Hand-over after the visit to the diagnostics company

They sell test kits to hospital laboratories and want an instrument to place with them: an automated immunoassay analyzer that reads by electrochemiluminescence, with a sample disk, on its own wheeled cabinet. They expect 600 a year. It is a mid-priced instrument, so cost counts, but a wrong result costs more.

**Work**
- At least 70 tests an hour; cups incubate for up to 20 minutes.
- At least 25 samples aboard, in tubes 13 or 16 mm across and 75 or 100 mm long.
- At least 16 of their reagent packs: wedges 83.5 mm long, 18 to 28 mm wide, with three bottles. The machine must open and shut the flip lids and stir the magnetic beads.
- Doses of 10 to 50 µl, settable to 0.1 µl, into their 200 µl cups.
- 160 tests between refills, from their trays of 60 cups and 120 tips (two tips a test).
- Incubation at 37 °C, measuring cell and buffers at 28 °C, reagents at 20 °C, in rooms up to 32 °C. Reagents stay cooled when the front switch is off.

**Place**
- A bay 1350 mm wide, 100 mm clear of the wall, under cupboards that start 2.0 m above the floor, even when the machine is open.
- It is wheeled through doors of 850 mm clear width. Floors allow 280 kg.
- 230 V mains, 800 W.

**People**
- Daily loading is from the front and above. The enclosure opens with one hand, at no more than 50 N, and opening it stops all motion.
- Their 15 inch touch computer (364 mm wide, 5.1 kg, M4 on a 75 mm square) must be on the machine, inside the bay width.

**Our side**
We are a sheet-metal and machining shop. We can pay for a few moulds up to about 400 mm, but none for large outer covers. The assembly team is small, so units should be tested on the bench before they go in.

# The design

**What the brief asks of the machine**

Seventy tests an hour leave 51 s each. Twenty minutes of incubation then keep 24 cups warm at once; the incubator has 32 wells. The load cases are the analyzer's 170 kg on its cabinet, a hand on the open hood, and a power cut with a probe in a tube.

**Getting samples, reagents and cups to one point**

1. *Two disks side by side.* Thirty tubes stand on a 108 mm radius, with 6 mm of plastic between sockets. Eighteen packs lie radially in a cooled tub, 5 mm apart at their inner ends. A single centre, with tubes round the tub, would be narrower. But the lid opener comes through the tub's side 187 to 210 mm above the analyzer's underside, and a 100 mm tube stands from 124 to 224 mm, in its way.

2. *One straight pipettor line.* It is slanted 20° and touches the inner bottles' circle (80 mm radius), so turning the disk brings all three bottles under it. The line also crosses the tubes, a rinse well and the dosing station. From the tubes (-239 mm) to tip ejection (+268.5 mm) is 507.5 mm; the travel is 510 mm.

3. *A separate gripper for cups and tips.* Six carries a test (two tips, and the cup four times), each about 3.4 s at 400 and 200 mm/s, take 20 s. At least five pipettor visits of 2.8 s take 14 s. One shared head would spend 34 of 51 s before any acceleration, dosing or rinsing. Two heads overlap.

4. *A gripper arm held at the rear only.* A second beam in front would stand where trays are loaded. From the front cup row to the last incubator row is 348 mm, hence 350 mm of travel. The arm is a 3 mm aluminium channel on a solid root; its give, about 0.05 mm per newton at the tip, is an estimate to be tested.

**Opening, stirring and dosing**

5. A slotted comb runs beside the bottle necks. The disk turns 4° to put the three lid pins into its slots, and one push stands all three lids up. The mixer and the sipper each swing on a post and lift on a rail.

6. The sample plunger is 3 mm across: 7.07 µl per mm. With a 2 mm screw and 200 steps a turn, one full step is 0.07 µl. A 6 mm plunger would give 0.28 µl and miss the 0.1 µl asked.

**Drives: needed against available**

All are steppers without encoders, except the DC paddle and shaker motors.

- Disks: 18 packs of 60 g at 108 mm, brought to 90°/s in 0.1 s, need 1.08 × 0.108² × 15.7 = 0.2 N m; rated 2 N m. The 96:16 belt cuts a full step at the outer bottle from 4.3 to 0.7 mm.
- Gripper X and Y, pipettor travel: allowing 3 kg at 4 m/s², 12 N; rated 30 N.
- Pipettor lift: 10 N to seat a tip; rated 30 N. It has no brake or spring; whether detent and friction hold it in a power cut must be worked out, or a brake added.
- Mixer and sipper lifts: allowing 1.2 kg, 12 N; rated 30 N. Power-off brakes hold 0.25 N m / 6.37 mm = 39 N.
- Gripper lift: 0.3 kg, 3 N, balanced by a 3 N spring reel.
- Swings: 0.15 kg at 120 mm needs under 0.05 N m; rated 0.6 N m.
- Fingers: the spring grips with 3 N; the cam needs about 20 mN m of 25.
- Syringes: 1 bar on 6 mm is 2.8 N plus seal friction; rated 80 N.
- Lid opener: rated 80 N; the lids' force must be measured.
- Magnet arm: 20 g at 35 mm is 7 mN m; rated 50.
- Shaker: 5 mm throw at 6 Hz gives 0.7 g, or 7 N on each kilogram; the motor gives 0.1 N m / 5 mm = 20 N, enough for 2.8 kg before friction; plate, drawer and full box must be weighed. Used tips carry serum, so nothing may fall or be shaken without the waste box: a magnet under the box's lid works a Hall switch under the deck. At the ends of the 10 mm stroke the switch still gets about 20 mT, twice what the syringes' flags give theirs. While the box is out, the controller stops the shaker and holds back tips and cups.
- Paddle: rated 2 mN m; drag in the beads is to be tested.

**Cold, warm and dark**

7. The tub is spun aluminium in foam, with four thermoelectric modules in series. They sit on the one 24 V supply that the front switch leaves on.

8. The measuring cell sits in a box milled from solid aluminium, with the photomultiplier in a sleeve on top. A folded box has seams that pass light. A 0.5 mm shim, not the soft seal, sets the cell's gap.

**Carrying 170 kg, and a screen on the hood**

9. A 3 mm steel pan and a 6 mm steel deck are joined by eleven posts. Five of the seven feet are in front. They stand on a cabinet rail of 30 × 30 × 1.5 mm tube spanning 1154 mm. With the whole 1670 N spread on it, one tube would sag about 7 mm. A second welded beneath brings that to 1.3 mm, and bending to 241 N m / 3.9 cm³ = 62 MPa.

10. Beside the machine, the screen would make it 1570 mm wide. It therefore stands in a tray in the hood, on a welded steel frame with two gas springs. A 50 N push at the grip of the open hood, 0.59 m from the hinges, bends the four arms of 12 × 6 mm with 50 × 590 / (4 × 144) = 51 MPa. The hood's switch opens the contactor that feeds the stepper drives, and a relay that feeds paddle, shaker and pump.

**Making**

- Hood, band and plinth ends, as modelled: ABS, pressure-formed and routed, with draft. They need forming tools, but no large injection moulds.
- Frames, side covers, cabinet: laser-cut and bent steel, with sawn tube in the cabinet; most moving plates in aluminium.
- Sample disk and reagent rotor (248 and 307 mm): injection moulded. Tanks: blow moulded.
- Posts, hubs, spindles, nozzles: turned. Incubator, bottle block, detector box: milled.
- Foam and rubber sheets: mostly die-cut.
- Bought: motors, rails, belts, pumps, valves, supplies, fans, sensors.

**Cables and hoses**

Flat cables roll in loops along the pipettor and gripper travels. Looms pass the bulkhead through grommets to boards behind it. The pump's second head empties the rinse wells and the tub's drain.

**Assembly and service**

1. Weld the cabinet frame; fit feet, castors and doors.
2. Fit mixer and sipper towers, supplies and waste unit to the pan, then the deck.
3. Lower the disk drives through the deck onto dowels. They lift out the same way, once the tub or sample well over them is off.
4. Add bulkhead with boards, side frames, plinth and band, then tub, stations and deck covers.
5. Add the tested gripper, pipettor, detector and syringes, then the mixer's and sipper's arms.
6. Add hood, screen and outer panels.

In each swing post, the lower bearing goes on last, so that pressing never loads the balls.

**Check against the brief**

- Bay 1350 mm: met, 1206 mm over screw heads.
- Door 850 mm: met, 745 mm from hood grip to mains switch.
- Wall 100 mm: met; the open hood puts the screen about 60 mm behind the back.
- Cupboards at 2.0 m: met, 1818 mm with the hood open.
- 280 kg: met, 241 kg. On a level floor each castor carries about 60 kg. On an uneven one, two diagonal castors could carry 120 kg each. That is 40 kg too much for light ones rated for 80, so they are low, heavy-duty ones for 150 kg.
- 25 samples, 16 packs, 160 tests of cups and tips: met, with 30, 18 and 180. Water, buffers and waste space for 160 tests are still to be worked out.
- Tube sizes: met; rubber tongues hold 13 to 16 mm. Tubes of 75 mm stand 3 mm above the disk, and the tip can reach the floor of both lengths.
- Dose steps of 0.1 µl: met, 0.07 µl; doses to 50 µl: met, the stroke holds 247 µl; accuracy to be tested.
- 70 tests an hour: to be tested, after a time plan that includes the home checks and the gripper's waits for the sipper.
- Incubation places: met, 32.
- Temperatures: to be tested. Cooling with the switch off: its supply stays on; to be tested.
- Lid opening and bead stirring: to be tested.
- Opening force 50 N: estimated at 38 N with the ABS hood, to be tested. Motion stops on opening: met at the hood, missed at the waste flap, which has no switch: the shaker runs on behind it. One in series with the hood's must be added. The hood's switch cuts every stepper by the contactor. Paddle, shaker and pump are fed ahead of it, and software alone would have to stop them, so a relay on the power board cuts them too. Each has a contact of its own: the paddle stays on 12 V, and the pump on the supply that drains the cooled tub even with the front switch off. While the hood is open, the tub's water waits. The two coils take (4 + 0.5) W / 24 V = 0.19 A of the hood switch's 0.5 A.
- 800 W: to be tested.
- Touch computer inside the width: met, 364 mm within the housing's 1200.
- Front and top loading, units that can be tested on the bench: met.
- Moulds: met for the four moulds, of up to 307 mm. The large outer covers still need forming tools, which are not costed. The brief pays for none, so this is a miss: hood, band and plinth ends must be rolled, folded and welded from aluminium sheet and earthed, with plainer edges but the same upright corners, which meet the rim, and the hood's weight and opening force worked out again. Reagent lid, screen tray and waste box are formed too, on tools of about 400 mm or less.
- Cost: not costed.
- 600 a year: not shown; the small team's hours for each machine have to be worked out.

Weak spots, which I accept except where a test or a change is named:
- Without encoders, a lost step shows only at the next homing, or on the disks at the next of 18 index slots. So the controller lets no result out until the axes behind it have been checked at their home sensors; this takes time from the 51 s. Whether the sample syringe's Hall switch shows the smallest slip, four full steps or 0.28 µl, is to be tested.
- The gripper reaches the last two incubator rows and the sipper's station only while the sipper is at a bottle.
- Several small board plugs are alike, so leads must be checked before power-on. This stays open until the plugs are keyed differently.
- The disk spindles are pressed into both bearings at once, which loads the balls. The order must change: lower bearing last, as in the swing posts.

Open points, not yet in the model that follows:
- Its release waits for the sheet covers, the flap's switch, the keyed plugs, the spindles' pressing order, the pipettor lift's hold and the test of the syringe's switch.

design.py (build123d, millimetres) builds the pieces and their assembly, and ends with product, the parts list, where each made piece names the folder of its shop programs. Its other words: bodies: what moves as one, the first standing still; joins: how the copies of a body hold; joints: a tree, each at 0 in the pose drawn; stops: copies that meet at the end of a range; loops: pins that close a linkage; couples: gears, screws, belts and cables; followers: pushed along until they touch; springs: their two ends; cables: drawn only; order: each copy with the way it comes from, and how far; show: about six seconds of the product at work; yearly: how many are made in a year; spec: the ratings, loads, sizes and flows of such a product; drives: what moves each axis; tools: tool points with their payload. Part 1 of 7:

FILE: design.py
"""Benchtop electrochemiluminescence immunoassay analyzer, disk version, on its cabinet.

The analyzer's sizes count from the middle of its underside; the cabinet's from the floor.
"""

import math
from contextlib import contextmanager
from functools import cache

from build123d import *


WAY = {"+X": (1, 0, 0), "-X": (-1, 0, 0), "+Y": (0, 1, 0), "-Y": (0, -1, 0), "+Z": (0, 0, 1), "-Z": (0, 0, -1)}


def polar(radius, angle, centre=(0, 0)):
    return centre[0] + radius * math.cos(math.radians(angle)), centre[1] + radius * math.sin(math.radians(angle))


def ring_of(radius, count, first=0, centre=(0, 0)):
    return [polar(radius, first + 360 * k / count, centre) for k in range(count)]


def grid(xs, ys):
    return [(x, y) for x in xs for y in ys]


def row(pitch, count, centre=0):
    return [centre + pitch * (k - (count - 1) / 2) for k in range(count)]


def mirror_pair(spot):
    return [(-spot[0], spot[1]), spot]


def square(side, centre=(0, 0)):
    return grid(row(side, 2, centre[0]), row(side, 2, centre[1]))


def frame(origin, x="+X", z="+Z"):
    return Location(Plane(origin, x_dir=WAY.get(x, x), z_dir=WAY.get(z, z)))


def seen(place, spots, axis="Z"):
    """Where spots of a placed part's XY plane lie, seen along an axis."""
    points = [tuple((place * Pos(*spot)).position) for spot in spots]
    return [tuple(v for v, name in zip(p, "XYZ") if name != axis) for p in points]


def in_space(axis, spot, level):
    point = list(spot)
    point.insert("XYZ".index(axis), level)
    return tuple(point)


# ---------------------------------------------------------------- sizes
BENCH = 720  # height of the cabinet's top
HALF, FRONT, BACK, TOP = 600, -365, 365, 560  # the housing
CORNER = 70  # its front corners
SKIN, GLUE_LINE = 3, 0.15  # wall of the formed covers, and the adhesive on their free side
PLATE = 3  # frames, beams and carriages
PANEL = 1  # painted steel covers
SEAT_GRIP = 0.01  # a bearing's seat in aluminium is so much smaller than its ring
CLEAR = {2: 2.4, 2.5: 2.9, 3: 3.4, 4: 4.5, 5: 5.5, 6: 6.6}  # clearance holes
PITCH = {2: 0.4, 2.5: 0.45, 3: 0.5, 4: 0.7, 5: 0.8, 6: 1, 8: 1.25, 10: 1.5}  # coarse threads
# Screws go into metal with thread-locking compound, and into plastics dry. Steel sheet of 3 is tapped (M4 strips at 5.9 kN, three times its preload); sheet of 2 has clinch nuts where M4 and M5 pull on it.
CLINCH = {4: 5.4, 5: 6.4}  # holes for clinch nuts
PORT_THREAD, PORT_DEPTH = 6.5, 8  # M6 flat-bottom fluid ports
FLAT_DEPTH, FLAT_LENGTH = 0.5, 6  # on shafts, for set screws

# Bought units, to their makers' sheets. Steppers: side, length, screw square, screw, pilot, pilot's height, shaft, shaft's length, flat
NEMA23 = (56.4, 56, 47.14, 5.1, 38.1, 1.6, 6.35, 21, 0.5)
NEMA17 = (42.3, 40, 31, 3, 22, 2, 5, 24, 0.5)
NEMA11 = (28, 32, 23, 2.5, 22, 2, 5, 38, 0.5)
NEMA8 = (20, 38, 16, 2, 15, 1.5, 4, 15, 0.5)
MOTOR_THREAD = 4.5
BRAKE_D, BRAKE_LENGTH = 40, 26  # on the back of the motors that lift the mixer and the sipper
# Miniature ball rails: width, height, hole pitch, screw, screw's seat; carriage: top, width, length, holes along and across
RAIL12 = (12, 8, 25, 3, 3.5, 13, 27, 34.7, 15, 20)
RAIL9 = (9, 6.5, 20, 3, 3, 10, 20, 28.9, 10, 15)
RAIL7 = (7, 4.8, 15, 2, 2.5, 8, 17, 22.5, 8, 12)
CARRIAGE_THREAD = 3.5
# Toothed belts: pitch, width, back and land from the pitch line, tooth's depth
GT2, HTD3 = (2, 6, 0.38, 0.25, 0.75), (3, 9, 0.8, 0.38, 1.15)
HUB_LENGTH = 7  # of the pulleys
FORK_SLOT, FORK_SCREW, FORK_PEG = (3.2, 6.3), (0, -5), (0, -11)
STOP_D, STOP_H = 8, 9  # rubber stops; their steel core and rubber are drawn as one
FAN, FAN_HOLES, FAN_DEPTH = 120, 105, 25
SMALL_FAN, SMALL_FAN_HOLES = 60, 50
WASHER_M2, WASHER_M3, NYLON_WASHER = (5, 2.2, 0.3), (7, 3.2, 0.5), (7, 3.2, 1)  # outside, bore, thickness
SEAL_WASHER = {3: (7, 3.2, 1), 4: (8.5, 4.3, 1)}  # with a bonded rubber ring, drawn as one

# Cabinet
DOOR_FACE, DOOR_Z, DOOR_T, DOOR_ROUND, DOOR_GAP = -360, (30, 717), 1.2, 28, 2
DOOR_PIVOT = (570, DOOR_FACE + DOOR_ROUND)
DOOR_ENDS = (73, 714)  # undersides of the plates that carry the pivots
LOCK_AT, LOCK_D, LOCK_FLATS, LOCK_LENGTH = (30, 660), 19, 16, 21.5
CAB_FRONT, CAB_BACK, CAB_SIDE, CAB_FLOOR = -341, 335, HALF - 1.5, 70
CAB_NOTCH = -300  # the doors' round edges swing in ahead of this
CAB_SCREWS = [(-237, 686), (257, 686)]
CAB_PLUG = (12, 417)
CAB_BACK_SCREWS = grid((-500, 0, 500), (CAB_FLOOR + 40, BENCH - 28))
DOOR_TAIL = (8, 56)  # striking edge and length of the tail that stops an open door
DOOR_STOP = (DOOR_PIVOT[0] - 50, DOOR_PIVOT[1] + DOOR_TAIL[0] - 4.25)  # the head of an M5 screw
CASTORS, CASTOR_HOLES = grid((-465, 465), (-235, 205)), 48
LEVELLERS = grid((-545, 545), (CASTORS[0][1], 296))  # all four stand under the frame's rails
CAB_TUBE, CAB_WALL, CAB_FRAME, CAB_VENT = 30, 1.5, 592, 4
CAB_RAILS, CAB_LEVELS = (LEVELLERS[0][1], LEVELLERS[1][1]), (CAB_FLOOR + 2, BENCH - 2)  # its rails' places from front to back, and its under and upper side
RAIL_HOLE, KEY_HOLE = 14, 10  # for the levellers; in the cabinet's top, under each screw of the analyzer's underside that is undone for service
BUSH_D, BUSH_LENGTH = 8, 4.2  # pivots of the doors and guides of the shaker

# Belt axes: x runs from the motor to the idler, z stands off the plate, and the rail lies toward +y
AXIS_TEETH, AXIS_START = 20, 26  # pulleys; the slider's least distance from them
RAIL_Y = {RAIL9: 26, RAIL12: 29}
AXIS_EDGE, AXIS_IDLER_END, LIFT_EDGE = 24, 12, RAIL_Y[RAIL9] + 10  # the plate's edges past the motor, the idler and the small rail
SLIDER_HALF, SLIDER_TOP, SLIDER_HOLES = 15, 22, (-9.5, 9.5)
CLAMP_FACE, CLAMP_T, CLAMP_SCREWS = 5.7, 2, [(-6, 19), (6, 19)]  # it squeezes the belt's 1.38 to 1.05, and holds 220 N
HOME_BACK, HOME_NEAR, HOME_LEAD, LEAD_HOLE = 20, 23, (48, -11), 12  # home sensor, from the idler or from the motor; the grommet for its lead
SLIDER_EDGE, SLIDER_EYE = RAIL_Y[RAIL9] + RAIL9[6] / 2 + 2, (-11, 14)  # where a lift's spring is screwed to the small slider
PLUG_TURN = {"gripper z": 180, "pipettor lift": 0}  # the other motors' sockets face the idler
# Each axis: rail, travel, and where the slider is parked
AXES = {"pipettor travel": (RAIL12, 510, 45), "pipettor lift": (RAIL9, 150, 150), "gripper x": (RAIL12, 350, 170), "gripper y": (RAIL9, 350, 25),
        "gripper z": (RAIL9, 80, 0), "mixer lift": (RAIL9, 120, 120), "sipper lift": (RAIL9, 150, 150)}
STAGE = SLIDER_TOP + PLATE  # from one stage's face to the next
BRAKED = ("mixer lift", "sipper lift")

# Flat cables roll in a loop along each long axis, between a clamp on its slider and one at the middle of its travel
FLAT_CLAMP, FLAT_SLOT, FLAT_SCREWS = (8, 32, 6), (18, 2.5, 4.5), [(0, -12), (0, 12)]  # the clamp; width and levels of its slot
FLAT_RISE, LOOP_SPARE = sum(FLAT_SLOT[1:]) / 2, 20  # the cables in a clamp; what stays straight at the end of the travel
CARRIER_REACH, CARRIER_RISE, CARRIER_SCREWS = 44, 21, [(-8, 0), (8, 0)]
TROUGH_ENDS, TROUGH_HALF, TROUGH_SCREWS = (-298, 60), 17, [(-290, -9.5), (52, -9.5)]  # from its clamp

# Deck, disks and the pipettor's line
PAN_Z, DECK_Z, COVER_Z = (7, 10), (99, 105), (211, 215)
WORK_Z = 158  # tops of the trays and stations
SAMPLE_AT, REAGENT_AT = (-440, -205), (-125, -110)
SAMPLE_PLACES, PACK_PLACES = 30, 18
SAMPLE_CIRCLE, BOTTLE_RADII = 108, (80, 108, 136)
SLANT = 20  # of the pipettor's line, which touches the inner bottles' circle
LINE = Pos(*polar(BOTTLE_RADII[0], 90 + SLANT, REAGENT_AT)) * Rot(0, 0, SLANT)
LINE_START, LINE_RINSE, LINE_CUP, LINE_TIP, LINE_EJECT = -240, -195, 246, 256.5, 266

# Pipettor
NOZZLE_REACH, NOZZLE_ASIDE, NOZZLE_DROP = 80, 30, 40  # from the lift's face and slider
PIPETTOR_BELT_Z, PIPETTOR_MOTOR_Z = 345, 266
PIPETTOR_POSTS = [(70, 35), (480, 35)]  # along the beam, and behind its face
BEAM_EDGES = (-29, 50)  # outsides of the beams' flanges
PIPETTOR = LINE * frame((LINE_START - NOZZLE_ASIDE + RAIL_Y[RAIL9] - AXIS_START, NOZZLE_REACH + STAGE, PIPETTOR_BELT_Z), "+X", "-Y")
LIFT_HOLD = PIPETTOR_BELT_Z + RAIL_Y[RAIL12] - PIPETTOR_MOTOR_Z  # where the lift is screwed on
HOLDER_HEAD, HOLDER_STEM, PROBE_D = 12, 10, 3
NOZZLE_LENGTH, TIP_LENGTH = 96, 58
LEVEL_BOARD, LEVEL_HOLES = (44, 20), [(-18, 0), (18, 0)]
NOZZLE_BOARD_AT = (-4, 16)
PIPETTOR_CARRIER = (136, -8)  # on the lift's plate: its loop passes under the valance
PIPETTOR_TROUGH = frame((AXIS_START + AXES["pipettor travel"][1] / 2 - PIPETTOR_CARRIER[1], BEAM_EDGES[1], SLIDER_TOP - CARRIER_REACH), "+X", "+Y")

# Gripper: it goes to the incubator's last two rows and the sipper's station only while the sipper is at a bottle, and from behind, round the rinse well
GRIPPER = frame((509, 160, 296), "-X", "-Y")
GRIPPER_POSTS = [(45, 27), (370, 27)]
ARM_ASIDE, ARM_MOTOR, ARM_RISE = 26, 30, 10  # the arm's face, motor and belt from the x slider
ARM_EDGES, ARM_BEND, ARM_DEPTHS = (-31, 39), 4, (36, 18, 38, 32)  # a channel: outsides of its flanges, and their depths at root and tip; the lower one passes the sipper's pulley
ROOT_T, ROOT_HALF, ROOT_SEAT, ROOT_SCREWS = 8, 18, 5.5, (-5.5, 13.5)  # the block between its flanges, which is screwed to the x slider
ARM_CLAMP, ARM_SLOT = (-34, SLIDER_TOP - CARRIER_REACH), 247  # where the x loop is clamped under it, and the y loop passes through its upper flange
GRIPPER_TROUGH = frame((GRIPPER.position.X - AXIS_START - AXES["gripper x"][1] / 2 - ARM_ASIDE - ARM_CLAMP[1], GRIPPER.position.Y - SLIDER_TOP - ARM_MOTOR - ARM_CLAMP[0], COVER_Z[0]))
REEL_D, REEL_H, GRIPPER_CARRIER = 24, 17, (16, 46)  # the spring reel that carries the head's 0.3 kg when its motor is off
REEL_AT = (-2, SLIDER_EDGE + 0.2 + REEL_D / 2)
GRIPPER_HOLD = 37  # where the z plate is screwed on
HEAD_ASIDE, HEAD_T, HEAD_TOP, JAW_OUT = 32, 2, 24, 20
FINGER_RAIL, FINGER_RAIL_LENGTH, FINGER_HALF, FINGER_T = -30, 68, 45, 1.5
FINGER_AT, JAW_GAP, JAW_OPEN = 13.5, 6, 5  # a cup or tip of 7 holds the jaws off the cam; in a tray they open to 8.5 only
BLADE, BLADE_SLOT = (6, 13), (2, 8)  # the jaws' ends pass between the tips of a tray; the slot's edges centre what they grip
CAM_Z, CAM_HEIGHT, CAM_SCREW = 4.5, 16, 2.5
CAM_LUG, CAM_PIN = (3, 12, 4), 2  # the lug's width, reach and height; it meets a pin with the jaws shut and another with them open
CAM_STOPS = [(-(CAM_LUG[0] + CAM_PIN) / 2, -10.5), (10.5, (CAM_LUG[0] + CAM_PIN) / 2)]
FINGER_SPRING_Z = 9  # above the finger's back
JAW_SENSOR, VANE_T, VANE_SHY = 20, 1, 0.25  # each finger's vane stands so far short of its beam with the jaws empty; a cup or tip puts one or both of them in

# Swing towers of mixer and sipper: x runs from the post to the lift
SWING_TEETH, SWING_BELT = 80, 116
TOWER_FACE, TOWER_MOTOR_Z, SWING_RISE = 116, 38, 26
TOWER_SCREWS = [(-8, 28), (24, 28)]  # in the foot, across and ahead of the face
SWING_SCREWS, SWING_DEPTH, SWING_HALL = ring_of(15, 2, 90), 34, (-17, 0)
POST_TOP, ARM_T, SWING_LEAD = 173, 10, 31
POST_BORE, MIXER_CLIPS, CLIP = 4, [(10, 62)], (8, 18, 5)  # the paddle motor's lead runs down the hollow post; under the deck a clip holds it and the swing motor's
MIXER_HEAD, SIPPER_HEAD = 14.5, 13  # half the width of the arms at their tools
MIXER_REACH, SIPPER_REACH = 90, 120
MIXER_HOLE = polar(BOTTLE_RADII[2], 30, REAGENT_AT)
MIXER_AT, MIXER_PARK, MIXER_SWING = polar(MIXER_REACH, 18, MIXER_HOLE), 263, 65
SIPPER_AT, SIPPER_PARK, SIPPER_SWING = (505, 0), 195, (-45, 105)
MIXER, SIPPER = Pos(*MIXER_AT) * Rot(0, 0, 135), Pos(*SIPPER_AT) * Rot(0, 0, 90)
MIXER_SCREWS = [(0, -8.5), (0, 8.5)]
PADDLE_SHAFT, PADDLE_LENGTH, PROBE_LENGTH = 126, 12, 143  # on its stop the paddle ends 1 above the bottle's floor

# Screw axes of the syringes and the cap opener
SCREW_Z, SCREW_START, SCREW_SPAN, SCREW_LEAD, SCREW_SPARE = 28, 30, 100, 2, 65  # a screw is so much longer than its travel
SYRINGE_TRAVEL, HOOK_TRAVEL = 35, 100
SCREW_FIXINGS, OPENER_FIXINGS, SCREW_HALL = [(10, 33), (78, -16)], [(10, 33), (143, -16)], (SCREW_START, -16)
NUT_FACE, NUT_SCREWS, PLUNGER_Y = 15, [(-8, SCREW_Z), (8, SCREW_Z)], 26
PLUNGER_D, PLUNGER_LENGTH, BARREL_D, BARREL_LENGTH, BARREL_SCREWS, BARREL_INLET = 6, 70, 25, 64, [(-16.5, 0), (16.5, 0)], 22
BARREL_FLANGE, GUIDE, GUIDE_PILOT = (42, 8), (16, 6), 12  # diameter and height; the plunger's guide also pilots the barrel in its frame
SAMPLE_PLUNGER_D, PLUNGER_FOOT = 3, (8, 16, 7)  # 7.1 microlitres a mm: 10 are 141 full steps, and the stroke holds 247; its foot's diameter, length and socket
SAMPLE_GUIDE_BORE = SAMPLE_PLUNGER_D + 0.07
SEAL_GLAND, SEAL_FLANGE = (9, 3), (13, 0.5)  # the guide clamps the lip seal's flange against the barrel, so that it has no end play
SYRINGES = [frame((x, 202, 372), "+Z", "-Y") for x in (215, 290)]
HOOK_ANGLE, HOOK_Z, HOOK_START, HOOK_PARK = 135, 204, 300, 155  # radii of the comb's foot and tip: parked, it is outside the rotor
HOOK_ASIDE, HOOK_PLANE, HOOK_T, HOOK_EDGES = 10.5, -12, 2, (-17, 6)  # it runs beside a pack's necks, with its lower edge 0.5 over the pack's shoulder
HOOK_NOSE, HOOK_SLOT, HOOK_SCREWS, HOOK_TURN = 5.5, 4.5, (0, -9), 4  # the disk turns so many degrees to put the lids' pins into its slots
CAP_OPENER = Pos(*REAGENT_AT, HOOK_Z - SCREW_Z) * Rot(0, 0, HOOK_ANGLE + 180) * Pos(-HOOK_START - SCREW_START - NUT_FACE, -HOOK_ASIDE - HOOK_PLANE - PLUNGER_Y)

# Disk drives: x runs from the spindle to the motor
DISK_DRIVES = {"sample disk": Pos(*SAMPLE_AT) * Rot(0, 0, 90), "reagent disk": Pos(*REAGENT_AT) * Rot(0, 0, 180)}
DISK_TEETH, DISK_PINION, DISK_BELT = 96, 16, 125
BRIDGE_TOP, BRIDGE_LEGS, BRIDGE_HALF, BRIDGE_FOOT = 42, (-75, 132), 45, 22
BRIDGE_SCREWS = grid((BRIDGE_LEGS[0] - 13, BRIDGE_LEGS[1] + 13), (-32, 32))
BRIDGE_DOWELS, BRIDGE_DOWEL = [(x, 0) for x, _ in BRIDGE_SCREWS[::2]], 6  # a drive lifts out through the deck as a unit, and goes back to its place
SERVICE_PLAY, COOLER_OPENING = 3, (224, 234)  # of a bridge in the deck's opening; the heat sinks and their fans pass through the one under the tub
HOUSING_TOP, HOUSING_SCREWS = 80, ring_of(24.5, 4, 45)
SPINDLE_FLAT = BRIDGE_TOP - PLATE - 1 - HUB_LENGTH / 2
INDEX_Z, INDEX_R, INDEX_SCREWS = 84, 40, ring_of(12, 2, 90)
INDEX_FACE, INDEX_FIXINGS = -44.5, [(-58, -7), (-58, 7)]
SEAT_Z, SPIGOT_D, DRIVE_PIN = 122, 9, (11, 0)  # where the disks lie on their hubs; the dowel between spindle and hub
HUB_Z, HUB_R, HUB_T, HUB_SCREWS, HUB_SEAT = 112, 48, 3.5, ring_of(11, 2, 90), 118.5
DISK_PIN, DISK_PIN_D, DISK_PIN_PLAY, SPIGOT_PLAY = (42, 0), 4, 0.1, 0.03  # in reamed holes they clock a disk within 0.1 degree: 0.25 at the outer bottles
COLLAR_TOP = SEAT_Z - HUB_T - 0.5  # a hub's plate is the roof of its spill collar
MOULDED, ROTOR_HUB = 2.5, 4.2  # wall of the two disks, and the reagent rotor at its spigot

# Sample disk and reagent unit
SAMPLE_TOP, SAMPLE_R, SOCKET_D, WELL_R, TONGUE_T = 196, 124, 16.6, 127, 2
WELL_Z, WELL_T, WELL_GAP, WELL_SCREWS = (108, 111), 2, 5, ring_of(137, 3, 50)  # the well's floor holds 0.35 l up to its collar; half the angle of its window
READER_ANGLE, READER_R, READER_SCREWS = -27, 172, [(0, -19), (0, 19)]  # the barcode reader, from the sample disk
TUB_R, TUB_Z, TUB_T, TUB_RIM = 160, (115, 220), 2, 172
CODE_ANGLE, CODE_R, CODE_Z, TUB_PORT = 256, 200, 170, 25  # the packs' code is read through a window, and the comb has a hole of that size
TUB_SCREWS, COOLERS, COOLER_SCREWS = grid((-125, 125), (-64, 64)), square(156), [(0, -25), (0, 25)]
SPACER_H, SINK_Z, TUB_SENSOR = 8, (75, 103, 109), (-30, 120)
DRAIN_AT, DRAIN_D, DRAIN_H, PAD_T = (0, 100), 8, 12, 6  # the condensate's drain, and the foam that keeps the underside over the dew point
COOLER_LEAD, PAD_SLOT = 12, (4, 46)  # a module's leads lie so far beside its middle; width and reach of their slots in the foam
ROTOR_R, ROTOR_TOP, PACK_R = (64, 153), 156, (66.5, 150)
PACK_HALF, PACK_PLAY, PACK_FIRST = (9, 14), 0.3, HOOK_ANGLE - HOOK_TURN - 180  # half a pack's width at its ends; its play in the rotor
PACK_H, NECK_TOP, PACK_NECK = 62, 71, 17
LID_HINGE, LID_PIN, LID_PIN_END = (-9.5, 72), (-1.5, 80), 12  # of a bottle's flip lid, from its middle and the pack's underside
PACK_LIDS = ("inner lid", "middle lid", "outer lid")
LID_R, LID_TOP, DISH_Z, DISH_R, KNOB_R, KNOB_STEM = 178, 238, 226, (50, 60), 35, 16
LID_HOLES = [polar(math.sqrt(r * r - BOTTLE_RADII[0] ** 2), 180 + SLANT, polar(BOTTLE_RADII[0], 90 + SLANT)) for r in BOTTLE_RADII]
LID_MIXER_HOLE = (MIXER_HOLE[0] - REAGENT_AT[0], MIXER_HOLE[1] - REAGENT_AT[1])
KNOB_H, KNOB_DISC, KNOB_FLAT, LATCH_SCREWS = 15, 3, 12, [(0, -4.2), (0, 4.2)]
LINER_T, LATCH_Z, LATCH_WIDTH = 12, 218.3, 14  # the latch passes 1.7 under the lugs, and squeezes its rubber washer by 0.3
LID_KEYS, LID_PLAY = ((1, 40), (-1, 28)), 0.3  # side and width of the ring's two lugs: the lid goes on one way only
LATCH_STOPS = [(-LATCH_WIDTH / 2 - 1.5, 40), (-40, LATCH_WIDTH / 2 + 1.5)]

# Consumables, incubator, stations and bottles
CUP_TRAY, TIP_TRAY = (147, 66, 6, 10), (235, 102, 12, 8)  # middle, width, columns, their pitch
TRAY_ROWS, TRAY_LENGTH, TRAY_PITCH = row(102, 3, -116), 96, 9.4
SEAT_X, SEAT_Y, SEAT_SCREWS = (110, 298), (-290, 38), [(130, -276), (280, -276), (292, 20)]
CUP_D, CUP_DEPTH, STATION_Z, STATION_SEAT = 6.5, 20, 133, 139.5
WELL_DEPTH, WELL_FLOOR = 18, 4.1  # the incubator's wells are cones, 0.05 off the cup's wall
INCUBATOR_AT, INCUBATOR_SCREWS, WELLS = (255, 70), [(-58, 0), (58, 0)], grid(row(12, 8), row(12, 4))
PIPETTING, ASPIRATION = LINE * Pos(LINE_CUP, 0), Pos(*polar(SIPPER_REACH, 176, SIPPER_AT)) * Rot(0, 0, 90)
STATION_SCREWS = [(32, 0), (48, 0)]
PIPETTING_X, PIPETTING_Y, PIPETTING_SCREWS, PIPETTING_DOWELS = (-6.5, 43), (-9, 26), [(9, 17), (28, 17)], [(-1, 17), (38, 17)]  # from its cup, along the line and behind it
TIP_SEAT, TIP_LEAD_IN, NOZZLE_NOSE = 5.5, 0.4, (3, 1.1)  # a fresh tip's shank of 5.4 is held within 0.05, and the nozzle's nose finds its mouth from 1.3 aside
CHUTE_SLOPE, CHUTE_SIDES, TIP_DROP = ((16, 129), (40, DECK_Z[1])), (PIPETTING_Y[0], 7), (40, 66)  # a used tip slides down this ramp and through the deck into the waste box
STRIP_SHIFT, STRIPPER_Z, STRIPPER_T, STRIPPER_SCREWS = 2.5, 190, 2, [(0, 112), (20, 112)]  # it is slid under the stripper, and the nozzle rises out of it
CHUTE_AT, CHUTE_D = (168, 70), 40
RINSE_WELLS = [*seen(LINE, [(LINE_RINSE, 0)]), polar(MIXER_REACH, MIXER_PARK, MIXER_AT), polar(SIPPER_REACH, SIPPER_PARK, SIPPER_AT)]
RINSE_TOP, RINSE_INLET, RINSE_STEM = 212, 80, 14
BOTTLES, BOTTLE = [polar(SIPPER_REACH, angle, SIPPER_AT) for angle in (225, 249, 272, 295)], (38, 70)
BLOCK_X, BLOCK_Y, BLOCK_Z, BLOCK_SCREWS = (394, 580), (-162, -44), (113, 118, 150), [(412, -145), (470, -57), (560, -57)]
BLOCK_COOLER, BLOCK_HEATER, FAN_SPACER = ((BOTTLES[1][0] + BOTTLES[2][0]) / 2, -122), (532, -108), 35  # a Peltier module cools it to 28 C in a warm room
TANK_Y, TANK_TOP, TANK_WALL, NECK_D, NECK_H = (-324, -170), 226, 2, 44, 13  # 2.8 l of water and 3.8 l of waste, low enough for the gripper to pass
WATER_TANK, WASTE_TANK = (336, 432), (436, 564)
NECK_PITCH, NECK_RIDGE, NECK_TURNS = 4, 1.2, 1.5  # the moulded thread
CAP_SKIRT, CAP_LINER, CAP_PORTS, CAP_PORT_END = 9, 0.1, (-9, 9), 40  # screw caps, with quick couplings at the back

# Solid waste
FLAP_X, FLAP_TOP, FLAP_FACE, FLAP_PIVOT, FLAP_STOP = (2, 222), 176, -363, (-326, 24), 13
BAY_Y, BAY_TOP, BAY_SCREWS = -304, 182, [(25, -288), (62, -288)]
CATCHES, CATCH_SCREWS = [(36, -349), (188, -349)], [(-14, 0), (14, 0)]
FLAP_PUSH, CATCH_STROKE, CATCH_PLUNGER = 1.2, (-3.2, 9), (14, 8)  # a push of 3 on the flap trips its two touch latches, and they throw it out by 9
DRAWER_X, DRAWER_Y, DRAWER_Z, HANDLE_Z = (107, 209), (-288, 114), (14, 60), 42
DRAWER_MAGNETS, DRAWER_MAGNET = [(x, 29) for x in row(40, 2, sum(DRAWER_X) / 2)], 10  # together 20 N, against the 7.5 N of shaking at 0.7 g
HANDLE_SPAN, HANDLE_OUT, HANDLE_BEND = 76, 26, 10
BOX_TOP, BOX_WALL, BOX_OPEN = 90, 1.2, 130
BOX_FLAG = (196, -110)  # the magnet under the box's lid, and over it the Hall switch under the deck
BOX_SWITCH = frame((*BOX_FLAG, DECK_Z[0]), "-X", "-Z")
SHAKER_GUIDES, SHAKER_THROW, SHAKER_AT, ECCENTRIC_D = grid((92, 224), (-268, 96)), 5, (231, -60, 45), 24
SHAKER_SCREWS, GEAR_MOTOR_SCREWS = [(247, -88), (247, -32)], ring_of(15.5, 2)

# Detector: the cell's axis stands upright, and its channel runs along y
DETECTOR_X, DETECTOR_Y, DETECTOR_Z = (325, 513), (136, 202), (328, 428)
DETECTOR = frame((0, DETECTOR_Y[1], 0), "+X", "-Y")  # on the box's back, which stands off the bulkhead on nylon spacers
DETECTOR_WALL, DETECTOR_LIP, DETECTOR_SEAL, DETECTOR_CORNER = 5, 2, (3, 2), 24
DETECTOR_FIXINGS = [(352, 340), (484, 339), (352, 416)]
DETECTOR_COOLER, CELL_SENSOR = (470, 378), (150, 4, 24)  # a Peltier module holds the cell's holder at 28 C; bearing, height and floor of the thermistor's hole in it
DETECTOR_SCREWS = grid((DETECTOR_X[0] + 9, DETECTOR_X[1] - 9), (DETECTOR_Z[0] + 9, DETECTOR_Z[1] - 9))
CELL_AT, CELL_Z = (458, 169), 400
CELL_FLANGE, CELL_D, CELL_STEP, CELL_TOP, CELL_WINDOW = 56, 44, 7, 12, 3
SPACER_T, CELL_GAP, SPACER_WIDTH = 0.6, 0.5, 2  # the seal as cut, and the shim that it is squeezed down to, with 280 N
CELL_PORTS, CELL_SCREWS, CELL_SEAT, CELL_RING = [(0, -17), (0, 17)], ring_of(17, 6), 2, 2  # the screws pass through the acrylic into a steel ring
CELL_FIXINGS, SLEEVE_SCREWS = ring_of(25, 2, 35), ring_of(25, 2)
PMT_D, PMT_LENGTH, PMT_SEAT, PMT_BORE, PMT_PAD = 28.5, 88, 13, 29.5, (6, 4)  # a foam ring, squeezed from 6 to 4, takes up the tube's length and shuts out the light
MAGNET_REACH, MAGNET_PIVOT, MAGNET_SWING, MAGNET_RISE = 35, CELL_Z - 11, 45, 16.5
MAGNET_FLAG, MAGNET_STOP, HALL_SPACER = 21, (6, 35), 18  # along the arm: its Hall switch, and a stop that keeps the magnet 0.3 off the cell
MAGNET_EDGE = ((-7, 6), (MAGNET_REACH - 3.5, 3))  # the arm's upper edge
AMP_AT, AMP_BOARD, AMP_HOLES = (378, 377), (60, 44), [(-25, 0), (25, 0)]

# Frame
FRAME_X, PAN_FRONT, REAR, WALL_Y = 576, -325, BACK - PANEL, (205, 208)  # the side frames' inner faces; the bulkhead
FRONT_POSTS, POST_ASIDE, PAN_FLANGE = ((-510, 1), (-280, 1), (30, -1), (312, 1)), 21, (-275, 350)  # each of these deck posts stands just behind or ahead of a foot
FEET = [*grid((-510, 510), CAB_RAILS), *[(x, CAB_RAILS[0]) for x, _ in FRONT_POSTS[1:]]]
DECK_POSTS = [*[(x, CAB_RAILS[0] + side * POST_ASIDE) for x, side in FRONT_POSTS], (540, -152), (-530, -60), (-480, 170), (-130, 170), (270, 170), (360, -110), (492, 183)]
COVER_POSTS = {"left": [(-548, -90), (-310, -325), (62, -278), (-500, 110), (-70, 172)], "right": [(345, -148), (368, -62)]}
PAN_SIDE_SCREWS, WALL_SIDE_SCREWS = [(130, 36), (330, 36)], [(187, 150), (187, 300), (187, 480)]
WALL_FOOT_SCREWS = [(x, 222) for x in (-545, -350, 30, 260, 520)]
BACK_SCREWS = [*grid((-550, 550), (230, 520)), (-300, 30), (300, 30)]
TOP_FRONT, TOP_SEAM, WRAP = 112, 548, 30  # the top's front edge, its seams, and the radius of its side edges
TOP_SCREWS, STRIP_SCREWS = [(536, 135), (536, 330)], [(559, 142), (559, 200), (559, 335)]
HINGE_STRIP, HINGE_STRIP_T = (116, 160), 6  # the raised strip behind the hood

# Plinth and band: heights, half width and front at the top, lean of side and front, radius of the lower edge
PLINTH_Z, PLINTH_HALF, PLINTH_FRONT, PLINTH_LEAN, PLINTH_EDGE = (4, 104.5), 594, -359, (4, 12), 12
BAND_Z, BAND_LEAN, BAND_EDGE = (105, 209), 1.5, 8
SEAM_X, SEAM_Y, SEAM = -487, -157, 0.5  # joints in the front and in the sides; half their gap
PLINTH_LIP, BAND_LIP = (548, -298), (582, -346)  # inner edges of their flanges
PLINTH_SCREWS = {"left": [(-561, y) for y in (-200, 50, 255)], "front": [(-450, -312), (-80, -312)], "right": [(300, -312), (434, -312), *[(561, y) for y in (-130, 50, 255)]]}
BAND_SCREWS = {"left": [(-574, -120), (-574, 50)], "right": [(-340, -339), (-100, -339), (270, -339), (450, -339), (574, -20), (574, 60)]}
SWITCH_AT, SWITCH_RECESS, SWITCH_SCREWS = (-363, 38), (72, 82, 46), [(-384, -293), (-342, -293)]  # the recess widens downward

# Side covers
VENT_SEAM, VENT_LOW, VENT_AT = 172, 253, (275.5, 373.5)
VENT_SLOTS, VENT_SLOT = grid(row(47.5, 3, VENT_AT[0]), row(9.4, 14, VENT_AT[1])), (40, 5)
GRIP_AT, GRIP_HOLE = (265, 462), (96, 20)
VENT_SCREW, PANEL_SCREW = (277, 275), (186, 219)
WELL_D, WELL_BORE, WELL_SEAT = 13, 11, 6  # the side panels' screws are sunk in wells
PORT_BAY, PORT_SEAM, PORT_SCREWS, HOST_PORT = (205, 276), 344, [(265, 221), (265, 242)], (230, 232)
VALANCE_STEP, VALANCE_Y, VALANCE_LOW, VALANCE_SCREWS = 488, 146, 432, [(128, 505), (128, 540)]

# Hood: the hollow top is an arc, and so is the lower edge of its sides
ROOF_CENTRE, ROOF_R, CREST_R, HOOD_EDGE = (-673, 1387), 1082, 30, 20
REAR_SLOPE, HOOD_HEEL = 37, (TOP_FRONT - 3, 561)
HEM_CENTRE, HEM_R, HEM_Z, HEM_GAP = (-367, 767), 530, 242, 4
DRAW_TILT, HOOD_DRAFT, HOOD_BASE = 30, 1.5, 300  # it is formed along a line that leans forward
WINDOW_HALF, WINDOW_ANGLES, WINDOW_CORNER, WINDOW_LEDGE = 550, (19, 40), 35, 14
GRIP_HALF, GRIP_HEIGHT, GRIP_BAR, GRIP_OUT, GRIP_ROUND = 124, 35, 15, 9, 6
HOOD_PIVOT, HOOD_OPEN, HINGE_ARMS, NECK_R = (140, 540), 100, (423, 510), (38, 50)
NECK_T, SPOKE, SPOKE_HALF, HINGE_T, HINGE_Z = 6, 280, 6, 4, (510, 557)
HINGE_STOP, STAY_SPARE = (HOOD_PIVOT[0] - 18, HOOD_PIVOT[1] + SPOKE_HALF + 4.25), 2  # open, each spoke lies on the head of an M5 screw, short of the gas springs' end
HINGE_SCREWS = grid(row(64, 2, sum(HINGE_ARMS) / 2), (HINGE_Z[0] + 8, HINGE_Z[1] - 8))
STAY_LOW, STAY_HIGH, STAY_X, STAY_TUBE, STUD_THREAD = (105, 246), (58, 483), 566, 186, 10
HOOD_RESTS, HOOD_CATCH, CATCH_TOP = (-250, 345), (-45, -338), 250  # a magnet of 30 N under the grip
HOOD_SWITCH, SWITCH_CASE, CODED_T, SWITCH_GAP = (277, 254), (36, 13, 16), 6, 3  # it faces its coded magnet squarely, on slots that give 2 each way in y and z
SWITCH_BACK, SWITCH_FIXINGS = FRONT + SKIN + CODED_T + SWITCH_GAP + SWITCH_CASE[1], [(x, -318) for x in row(30, 2, HOOD_SWITCH[0])]
RIM_BRACKETS = {"Corner panel": [frame((SKIN - HALF, -275, 0), "-Y"), frame((-508, FRONT + SKIN, 0))],  # on the inner faces
                "Rim": [*[frame((x, FRONT + SKIN, 0)) for x in HOOD_RESTS], frame((HALF - SKIN, -275, 0), "+Y")]}
RIM_BRACKET_HALF, RIM_BRACKET_TOP, RIM_SCREW = 15, 234, (0, 23)

# Screen
SCREEN_X, TRAY_ANGLE, TRAY_SIZE, TRAY_DEPTH = -210, 32.2, (400, 238), 16
TRAY = frame((SCREEN_X, *polar(ROOF_R, TRAY_ANGLE - 90, ROOF_CENTRE)), "+X", (0, *polar(1, TRAY_ANGLE + 90)))
TRAY_SCREWS, TRAY_LEAD = grid((-35, 35), (38, 74)), (-85, 10)
SCREEN_PIVOT, SCREEN_LEAN, SCREEN_TILT = (-42, 590), 8, 20
SCREEN = frame((SCREEN_X, *SCREEN_PIVOT), "+X", (0, *polar(1, 180 - SCREEN_LEAN)))
SCREEN_BACK, SCREEN_FACE, BEZEL, PICTURE, PICTURE_Y = 30, 90, (364, -136, 182), (304, 228), 34
VESA = square(75, (0, 22))  # VESA 75, M4
FOOT_HALF, TILT_STOP, WASHER_T, DISC_T = 62, 14, 1.6, 0.7
CHEEK_SCREW = (88, 19)  # in each cheek of the screen's foot

# Boards, supplies and fluid units
BOARD, BOARD_T, BOARD_LIFT, BOARD_HOLES = (160, 100), 1.6, 8, grid((-75, 75), (-45, 45))
BOARDS = [("Driver board", (-440, 460)), ("Driver board", (-260, 460)), ("Driver board", (-440, 330)), ("Driver board", (-260, 330)), ("Controller board", (-80, 460)), ("Power board", (-80, 330))]
RELAY_AT, RELAY = (-5, 14), (53, 25, 16.5)  # on the power board
SUPPLIES = [("Supply 24 V", (190, 296)), ("Supply 24 V", (-50, 296)), ("Supply 5 V", (-250, 296)), ("Supply 12 V", (-410, 296))]
SUPPLY_SIZES = {"Supply 24 V": (215, 115, 30), "Supply 5 V": (129, 97, 30), "Supply 12 V": (129, 97, 30)}
TRANSFORMER_AT, TRANSFORMER = (400, 296), (150, 110, 130)
TRANSFORMER_SCREWS = grid(row(122, 2, TRANSFORMER_AT[0]), row(94, 2, TRANSFORMER_AT[1]))
# Units on two ears: the face that they stand on, their place on it, and their size
CASED = {"Mains filter": ("+Z", (530, 296), (44, 70, 36)), "Water pump": ("+Z", (418, -70), (46, 84, 56)), "Valve block": ("-Y", (545, 375), (30, 72, 44)),
         "Pinch valve": ("-Y", (545, 462), (26, 26, 48)), "Pressure sensor": ("-Y", (140, 470), (22, 26, 22)), "High voltage module": ("+Y", (400, 490), (46, 30, 14)),
         "Drive contactor": ("+Y", (90, 330), (36, 56, 50))}
EAR_OUT, PINCH_RISE, PINCH_NOTCH = 7, 20, (524, 483)  # the pinch valve stands on spacers, with its head out through a notch in the valance
INLET_AT, INLET_SCREWS, HOST_SCREWS = (539, 130), [(-20, 0), (20, 0)], [(-12.5, 0), (12.5, 0)]
COOLER_DUCTS = [(REAGENT_AT[0], REAGENT_AT[1] + y) for y in (-84, 84)]  # room air comes up through the pan, and a fan blows it into each heat sink
DUCT_HALF, DUCT_TOP, DUCT_FANS, DUCT_SCREWS = (114, 34), 46, [(x, 0) for x, _ in COOLERS[::2]], grid((-124, 124), (0,))
EARTH_STUD = (480, 200)
WALL_HOLE, DECK_HOLE = 30, 20  # for grommets
WALL_LEADS = [(-440, 250), (-260, 250), (-80, 250), (90, 420), (-440, 60), (-60, 60), (230, 60), (300, 70), (-295, 535), (545, 280), (330, 490), (400, 290), (400, 215), (378, 342)]
DECK_LEADS = [(-170, 100), (330, 130), (555, 185), (-245, -304), (85, -200), (490, 150)]
HOOD_LEAD = (240, -346)
DETECTOR_LEAD, DETECTOR_TUBES = WALL_LEADS[-1], [(CELL_AT[1] + y, z) for (_, y), z in zip(CELL_PORTS, (369, 377))]
DETECTOR_BORES = (((1.5, 0), 3), ((-2.2, 0), 1.6), ((-0.8, 2.9), 1.6), ((-0.8, -2.9), 1.6))  # place and diameter of the leads in their grommet

# Leads and tubes
LOOM, WIRE, SIGNAL, TUBE = (5, "grey rubber"), (3, "black rubber"), (1.6, "black rubber"), (2, "white plastic")
PAIR, DARK_TUBE = (2.6, "black rubber"), (2, "black plastic")  # two or three cores in a sheath; the tubes of the measuring cell
MAINS, EARTH, RIBBON, HOSE = (6, "black rubber"), (2.5, "#8fae2c plastic"), (1.2, "grey plastic"), (4, "white plastic")
MOTOR_SOCKETS, EDGE_SOCKETS, SOCKET_V, SOCKET_H = row(36, 4), row(21.5, 7), 40, 7  # along the boards' long edges
DRIVER_INLET, DRIVER_BUS, THERMISTOR_SOCKET = -54, 30, 73
SCREEN_SOCKET, LOGIC_SOCKET, LOGIC_INLET = (0, -19), (-20, -19), (44, 24)  # fused outlets of the power board; the controller's inlet
BLOCK_SOCKET, BRAKE_SOCKETS = (73, 16), ((73, 9), (73, 22))  # on the end of the power board, and of a driver board
CAP_Z = TANK_TOP + NECK_H - 4  # the ports of the tanks' caps
CAP_PORT_Y = sum(TANK_Y) / 2 + CAP_PORT_END
TANK_LEADS, RINSE_FEED = (378, -150), 13.5  # hole through cover and deck; a well's feed comes up so far behind it


# ---------------------------------------------------------------- features
ADD, CUT, KEEP = Mode.ADD, Mode.SUBTRACT, Mode.INTERSECT


def outline(*points):
    """A sketch through corners (u, v) or (u, v, radius)."""
    corners, edges = [], []
    for before, here, after in zip(points[-1:] + points[:-1], points, points[1:] + points[:1]):
        p = Vector(*here[:2])
        a, b = (Vector(*before[:2]) - p).normalized(), (Vector(*after[:2]) - p).normalized()
        radius, half = here[2] if len(here) > 2 else 0, math.radians(a.get_angle(b)) / 2
        back = radius / math.tan(half)
        corners.append((p + a * back, p + (a + b).normalized() * (radius / math.sin(half) - radius) if radius else None, p + b * back))
    for (start, middle, end), following in zip(corners, corners[1:] + corners[:1]):
        if middle is not None:
            edges.append(Edge.make_three_point_arc(start, middle, end))
        if (following[0] - end).length > 1e-6:
            edges.append(Edge.make_line(end, following[0]))
    return Face(Wire(edges))


def oblong(u0, u1, v0, v1, radius=0):
    return outline((u0, v0, radius), (u1, v0, radius), (u1, v1, radius), (u0, v1, radius))


def centred(width, height, radius=0, at=(0, 0)):
    return oblong(at[0] - width / 2, at[0] + width / 2, at[1] - height / 2, at[1] + height / 2, radius)


def disc(diameter, at=(0, 0)):
    return Pos(*at) * Face(Wire.make_circle(diameter / 2))


def hexagon(flats):
    return outline(*ring_of(flats / math.sqrt(3), 6))


def sector(inner, outer, start, end, centre=(0, 0)):
    """A piece of a ring, between two angles."""
    a, b = ([Vector(*polar(r, angle, centre)) for angle in (start, (start + end) / 2, end)] for r in (inner, outer))
    return Face(Wire([Edge.make_three_point_arc(*a), Edge.make_line(a[2], b[2]), Edge.make_three_point_arc(*b[::-1]), Edge.make_line(b[0], a[0])]))


def bent(thickness, *points):
    """The section of a bent sheet that lies left of a path; a corner's third number is its inner radius."""
    ways = [(Vector(*b[:2]) - Vector(*a[:2])).normalized() for a, b in zip(points, points[1:])]
    near, far = [], []
    for point, a, b in zip(points, ways[:1] + ways, ways + ways[-1:]):
        shift = Vector(-a.Y - b.Y, a.X + b.X) * (thickness / (1 + a.dot(b)))
        inner, turn = point[2] if len(point) > 2 else thickness, a.cross(b).Z
        radii = (0, 0) if abs(turn) < 1e-9 else (inner + thickness, inner) if turn > 0 else (inner, inner + thickness)
        near.append((*point[:2], radii[0]))
        far.append((point[0] + shift.X, point[1] + shift.Y, radii[1]))
    return outline(*near, *far[::-1])


def prism(axis, sketches, start, end, mode=ADD):
    """Extrudes sketches along an axis; their u and v are the two other axes, in the order x, y, z."""
    plane = {"X": Plane.YZ.offset(start), "Y": Plane.XZ.offset(-start), "Z": Plane.XY.offset(start)}[axis]
    faces = [plane * s for s in (sketches if isinstance(sketches, list) else [sketches])]
    extrude(faces, amount=abs(end - start), dir=WAY[("+" if end > start else "-") + axis], mode=mode)


def block(x0, x1, y0, y1, z0, z1, mode=ADD):
    prism("Z", oblong(x0, x1, y0, y1), z0, z1, mode)


def holes(axis, diameter, spots, start, end):
    prism(axis, [disc(diameter, spot) for spot in spots], start, end, CUT)


def spun(*points, mode=ADD):
    """Revolves a profile of (radius, z) about the z axis."""
    revolve(Plane.XZ * outline(*points), Axis.Z, mode=mode)

def drilled(axis, diameter, spots, mouth, floor, turn=0):
    """Blind holes that end in the drill's point; turn swings them about z."""
    way = ("+" if floor > mouth else "-") + axis
    depth, point = abs(floor - mouth), diameter / 2 / math.tan(math.radians(59))
    tool = Solid.revolve(Plane.XZ * outline((0, 0), (diameter / 2, 0), (diameter / 2, depth), (0, depth + point)), 360, Axis.Z)
    add([Rot(0, 0, turn) * (Plane(in_space(axis, spot, mouth), z_dir=WAY[way]) * tool) for spot in spots], mode=CUT)


def tapped(axis, size, spots, mouth, floor):
    """Blind threads, with the core hole running on past them."""
    drilled(axis, round(size - PITCH[size], 1), spots, mouth, floor + math.copysign(3 * PITCH[size], floor - mouth))
    holes(axis, size, spots, mouth, floor)


def ports(axis, spots, mouth, inward):
    """M6 flat-bottom ports; inward is 1 or -1 along the axis."""
    holes(axis, 6, spots, mouth, mouth + inward * PORT_THREAD)
    holes(axis, 6 - PITCH[6], spots, mouth, mouth + inward * PORT_DEPTH)


def flat_on(side, radius, level):
    """A flat on a shaft that stands along z."""
    sign = 1 if side[0] == "+" else -1
    prism(side[1], centred(2 * radius, FLAT_LENGTH, 0, (0, level)), sign * (radius - FLAT_DEPTH), sign * (radius + 1), CUT)


def flange(normal, plate, side, at, span, to, radius=None):
    """Folds a leg off a plate (its two levels along normal): the leg's outside lies at `at` and ends at the level `to`."""
    thickness, sign = plate[1] - plate[0], 1 if side[0] == "+" else -1
    radius = radius or thickness
    far, near = plate if to > plate[1] else plate[::-1]
    root, inner = at - sign * (radius + thickness + 1), at - sign * thickness
    points = [(root, far, 0), (at, far, radius + thickness), (at, to, 0), (inner, to, 0), (inner, near, radius), (root, near, 0)]
    along = next(name for name in "XYZ" if name not in (normal, side[1]))
    prism(along, outline(*[(s, n, r) if side[1] < normal else (n, s, r) for s, n, r in points]), *span)


def mirrored(part):
    with BuildPart() as other:
        add(part.mirror(Plane.YZ))
    return other.part


def post(diameter, length, size):
    """A turned pillar, tapped at both ends."""
    with BuildPart() as pillar:
        prism("Z", disc(diameter), 0, length)
        chamfer(pillar.edges().filter_by(GeomType.CIRCLE), 0.5)
        tapped("Z", size, [(0, 0)], 0, 3 * size)
        tapped("Z", size, [(0, 0)], length, length - 3 * size)
    return pillar.part


def sleeve(diameter, bore, length):
    with BuildPart() as ring:
        prism("Z", disc(diameter), 0, length)
        holes("Z", bore, [(0, 0)], 0, length)
    return ring.part


# ---------------------------------------------------------------- bought parts
def socket_screw(size, length, flats, *head):
    with BuildPart() as screw:
        spun((0, -length), (size * 0.38, -length), (size / 2, size * 0.12 - length), (size / 2, 0), *head, (0, head[-1][1]))
        prism("Z", hexagon(flats), head[-1][1] * 0.45, head[-1][1], CUT)
    return screw.part


def button_screw(size, length):
    rim, height = 0.95 * size, 0.55 * size
    return socket_screw(size, length, {3: 2, 4: 2.5, 5: 3, 6: 4}[size], (rim, 0), (rim, 0.15 * height), (0.91 * rim, 0.4 * height), (0.42 * rim, height))


def cap_screw(size, length):
    rim, flats = {2: (1.9, 1.5), 2.5: (2.25, 2), 3: (2.75, 2.5), 4: (3.5, 3), 5: (4.25, 4), 6: (5, 5)}[size]
    return socket_screw(size, length, flats, (rim, 0), (rim, 0.9 * size), (rim - 0.08 * size, size))


def set_screw(size, length):
    with BuildPart() as screw:
        prism("Z", disc(size), -length, 0)
        prism("Z", hexagon(size / 2), -length / 2, 0, CUT)
    return screw.part


def nut(size, flats, height):
    with BuildPart() as part:
        prism("Z", hexagon(flats), 0, height)
        holes("Z", size, [(0, 0)], 0, height)
    return part.part


def lock_nut(size, flats, height, overall):
    with BuildPart() as part:
        add(nut(size, flats, height))
        spun((size / 2, height), (0.47 * flats, height), (0.4 * flats, overall), (size / 2, overall))
    return part.part


def clinch_nut(size, body):
    with BuildPart() as part:
        spun((size / 2, -0.9), (CLINCH[size] / 2, -0.9), (CLINCH[size] / 2, 0), (body / 2, 0), (body / 2, 2), (size / 2, 2))
    return part.part


def grommet(hole, bore, panel):
    inside, seat = bore / 2, hole / 2
    with BuildPart() as ring:  # the panel lies under z = 0, between the flange and a conical lip
        spun((inside, 2), (seat + 2, 2, 0.8), (seat + 2, 0), (seat, 0), (seat, -panel), (seat + 0.8, -panel), (seat - 0.5, -panel - 2), (inside, -panel - 2))
    return ring.part


def standoff(size, flats, length):
    """Hexagon spacer with a stud below and a thread above."""
    with BuildPart() as part:
        prism("Z", hexagon(flats), 0, length)
        prism("Z", disc(size), -6, 0)
        holes("Z", size, [(0, 0)], length - 7, length)
    return part.part


def e_clip(groove, outside, thickness):
    with BuildPart() as clip:
        add(sleeve(outside, groove, thickness))
        prism("Z", outline((0, -0.42 * groove), (outside, -0.6 * groove), (outside, 0.6 * groove), (0, 0.42 * groove)), 0, thickness, CUT)
    return clip.part


def stepper(motor):
    side, length, pitch, screw, pilot, boss, shaft = motor[:7]
    with BuildPart() as case:
        block(-side / 2, side / 2, -side / 2, side / 2, -length, 0)
        chamfer(case.edges().filter_by(Axis.Z), side / 14)
        for z in (-length * 0.2, -length * 0.78):  # seams of the end caps
            prism("Z", centred(side + 1, side + 1) - centred(side - 1, side - 1, side / 8), z - 0.5, z, CUT)
        prism("Z", disc(pilot), 0, boss)
        holes("Z", shaft + 0.1, [(0, 0)], -7, boss)
        holes("Z", screw, square(pitch), -5 if screw > 5 else -MOTOR_THREAD, 0)
        if screw > 5:  # through holes, with room for the heads
            prism("Z", [centred(16, 16, 4.8, spot) for spot in square(pitch + 6.4)], -length, -5, CUT)
        block(-6, 6, -side / 2 - 2.5, -side / 2 + 1, 1 - length, 6 - length)  # keyed socket
    return case.part


def make_brake_stepper():
    with BuildPart() as case:
        add(stepper(NEMA17))
        prism("Z", disc(BRAKE_D), -NEMA17[1] - BRAKE_LENGTH, -NEMA17[1])
    return case.part


def stepper_shaft(motor):
    shaft, length, flat = motor[6:]
    with BuildPart() as rotor:
        prism("Z", disc(shaft), -6.8, length)
        chamfer(rotor.edges().group_by(Axis.Z)[-1], 0.3)
        block(shaft / 2 - flat, shaft, -shaft, shaft, 4, length, CUT)
    return rotor.part


def rail_holes(rail, length):
    return row(rail[2], int((length - 8) // rail[2]) + 1)


def rail_section(rail, play=0):
    side, top = rail[0] / 2 + play, rail[1]
    half = [(side, -play), (side, 0.45 * top), (side - 0.8, 0.6 * top), (side - 0.8, 0.66 * top), (side, 0.8 * top), (side, top + play)]
    return outline(*half, *[(-y, z) for y, z in half[::-1]])


def ball_rail(rail, length):
    with BuildPart() as bar:
        prism("X", rail_section(rail), -length / 2, length / 2)
        spots = [(x, 0) for x in rail_holes(rail, length)]
        holes("Z", CLEAR[rail[3]], spots, 0, rail[1])
        holes("Z", 2 * rail[3] + 0.1, spots, rail[4], rail[1])
    return bar.part


def carriage_holes(rail, y=0):
    return grid(row(rail[8], 2), row(rail[9], 2, y))


def carriage(rail):
    top, width, length = rail[5:8]
    with BuildPart() as slider:
        block(-length / 3, length / 3, -width / 2, width / 2, top / 5 + 0.2, top)
        block(-length / 2, length / 2, 0.3 - width / 2, width / 2 - 0.3, top / 5 + 0.2, top - 0.4)  # end caps and seals
        prism("X", rail_section(rail, 0.04), -length, length, CUT)
        holes("Z", rail[3], carriage_holes(rail), top - CARRIAGE_THREAD, top)
    return slider.part


def pitch_radius(belt, teeth):
    return belt[0] * teeth / (2 * math.pi)


def pulley(belt, teeth, bore, hub):
    """Flanged pulley; its hub, with a set screw on the x axis, stands on z = 0. An idler has no hub."""
    crest, top = pitch_radius(belt, teeth) - belt[3], HUB_LENGTH + belt[1] + 3
    with BuildPart() as wheel:
        tooth = ((-0.33, crest), (-0.2, crest - belt[4]), (0.2, crest - belt[4]), (0.33, crest))
        prism("Z", outline(*[polar(r, 360 * (k + u) / teeth) for k in range(teeth) for u, r in tooth]), HUB_LENGTH + 1, top - 1)
        for z in (HUB_LENGTH, top - 1):
            prism("Z", disc(round(2 * crest + 3.8)), z, z + 1)
        if hub:
            prism("Z", disc(hub), 0, HUB_LENGTH)
            holes("X", 3, [(0, HUB_LENGTH / 2)], 0, hub)
        holes("Z", bore, [(0, 0)], 0, top)
    return wheel.part


def centres(belt, teeth, first, second):
    """Distance of two pulleys under an endless belt."""
    r1, r2 = pitch_radius(belt, first), pitch_radius(belt, second)
    distance = belt[0] * teeth / 2
    for _ in range(30):
        lean = math.asin((r1 - r2) / distance)
        distance = (belt[0] * teeth - r1 * (math.pi + 2 * lean) - r2 * (math.pi - 2 * lean)) / (2 * math.cos(lean))
    return distance


def timing_belt(belt, teeth, first, second):
    """Round a pulley at the origin and one on the x axis, at the height of their teeth; no teeth in the wraps."""
    pitch, width, back, land, depth = belt
    distance, r1, r2 = centres(belt, teeth, first, second), pitch_radius(belt, first), pitch_radius(belt, second)
    lean = math.asin((r1 - r2) / distance)
    run = distance * math.cos(lean)

    def spot(s, h, side):
        return Vector((r1 + h) * math.sin(lean) + s * math.cos(lean), side * ((r1 + h) * math.cos(lean) - s * math.sin(lean)))

    def loop(h, marks):
        lines = [Edge.make_line(spot(*a, side), spot(*b, side)) for side in (1, -1) for a, b in zip([(0, h), *marks], [*marks, (run, h)])]
        wraps = [Edge.make_three_point_arc(spot(s, h, 1), (x, 0), spot(s, h, -1)) for s, x in ((0, -r1 - h), (run, distance + r2 + h))]
        return Wire(lines + wraps)

    free = [math.sqrt(2 * r * depth) + pitch / 2 for r in (r1, r2)]
    count = int((run - sum(free)) // pitch)
    marks = [(free[0] + pitch * (k + u), -land - h) for k in range(count) for u, h in ((0.18, 0), (0.5, depth), (0.82, 0))]
    with BuildPart() as band:
        prism("Z", Face(loop(back, []), [loop(-land, marks)]), HUB_LENGTH + 1.5, HUB_LENGTH + 1.5 + width)
    return band.part


def make_fork_sensor():
    with BuildPart() as fork:
        block(-3.5, 3.5, -14, 9, 0, 3)
        block(-3, 3, 0.4, FORK_SLOT[0], 3, 8.5)
        block(-3, 3, FORK_SLOT[1], 9, 3, 8.5)
        block(-3, 3, -14, -10, 3, 6.5)  # keyed socket
        prism("Z", disc(2.8, FORK_PEG), -2, 0)
        holes("Z", CLEAR[3], [FORK_SCREW], 0, 3)
    return fork.part


def make_hall_switch():
    with BuildPart() as switch:
        prism("Z", oblong(-4, 12, -3.5, 3.5, 1.5), 0, 3)
        holes("Z", CLEAR[3], [(8, 0)], 0, 3)
    return switch.part


def magnet(diameter, height):
    with BuildPart() as part:
        prism("Z", disc(diameter), 0, height)
        chamfer(part.edges().filter_by(GeomType.CIRCLE), 0.15)
    return part.part


def fan(side, pitch, screw):
    with BuildPart() as unit:
        prism("Z", centred(side, side, 7), 0, FAN_DEPTH)
        holes("Z", side - 4.4, [(0, 0)], 0, FAN_DEPTH)
        holes("Z", CLEAR[screw], square(pitch), 0, FAN_DEPTH)
        prism("Z", disc(side * 0.35), 0, FAN_DEPTH - 2)
        prism("Z", [Rot(0, 0, a) * centred(side - 2, 3.4) for a in (45, 135)], 0, 2.5)
        blade = Solid.make_box(side * 0.3, side * 0.17, 1.2, Plane((side * 0.155, -side * 0.085, -0.6)))
        add([Rot(0, 0, 360 * k / 7) * Pos(0, 0, 13) * Rot(40, 0, 0) * blade for k in range(7)])
    return unit.part


def make_cable_clamp():
    with BuildPart() as clamp:  # its base, rubber lining and cap are drawn as one
        prism("Z", centred(*FLAT_CLAMP[:2], 2), 0, FLAT_CLAMP[2])
        prism("Z", centred(FLAT_CLAMP[0], FLAT_SLOT[0]), *FLAT_SLOT[1:], CUT)
        holes("Z", CLEAR[3], FLAT_SCREWS, 0, FLAT_CLAMP[2])
    return clamp.part


def make_lead_clip():
    length, width, height = CLIP
    with BuildPart() as clip:  # the leads pass along x, on both sides of its screw
        prism("Z", centred(length, width, 2), 0, height)
        prism("X", [centred(3, 6, 1.4, (y, 0)) for y in (-5, 5)], -length, length, CUT)
        holes("Z", CLEAR[4], [(0, 0)], 0, height)
    return clip.part


def port_end():
    """An M6 thread, and the ferrule that it presses on a port's floor."""
    spun((0, -PORT_DEPTH), (2.4, -PORT_DEPTH), (2.4, -5), (3, -5), (3, 1), (0, 1))


def make_tube_fitting():
    with BuildPart() as fitting:
        port_end()
        prism("Z", hexagon(7), 1, 8)
        holes("Z", 2.2, [(0, 0)], -PORT_DEPTH, 8)
    return fitting.part


def barb(start):
    return [(1.25, start), (1.25, start + 4), (1.6, start + 4), (1.1, start + 8), (0, start + 8)]


def make_hose_tail():
    with BuildPart() as tail:
        spun((0, -6), (2.5, -6), (2.5, 3), *barb(3))
        prism("Z", hexagon(7), 0, 3)
        holes("Z", 1.6, [(0, 0)], -6, 11)
    return tail.part


def make_hose_elbow():
    with BuildPart() as elbow:
        block(-3.5, 3.5, -3.5, 3.5, -3.5, 3.5)
        spun((0, 3.5), *barb(3.5))
        prism("Y", disc(5), -7, -3.5)
        holes("Z", 1.6, [(0, 0)], -1, 12)
        holes("Y", 1.4, [(0, 0)], -7, 0)
    return elbow.part


# ---------------------------------------------------------------- cabinet
def make_cabinet_side():
    front = DOOR_PIVOT[1] + 3
    with BuildPart() as side:
        prism("X", outline((front, DOOR_Z[0], 3), (front + 30, DOOR_Z[0], 3), (front + 30, CAB_FLOOR, 3), (CAB_BACK - 30, CAB_FLOOR, 3),
                           (CAB_BACK - 30, DOOR_Z[0], 3), (CAB_BACK, DOOR_Z[0], 3), (CAB_BACK, BENCH), (front, BENCH)), 0, HALF - CAB_SIDE)
        holes("X", CLEAR[5], CAB_SCREWS, 0, 2)
        prism("X", centred(32, 12, 1, CAB_PLUG), 0, 2, CUT)
    return side.part
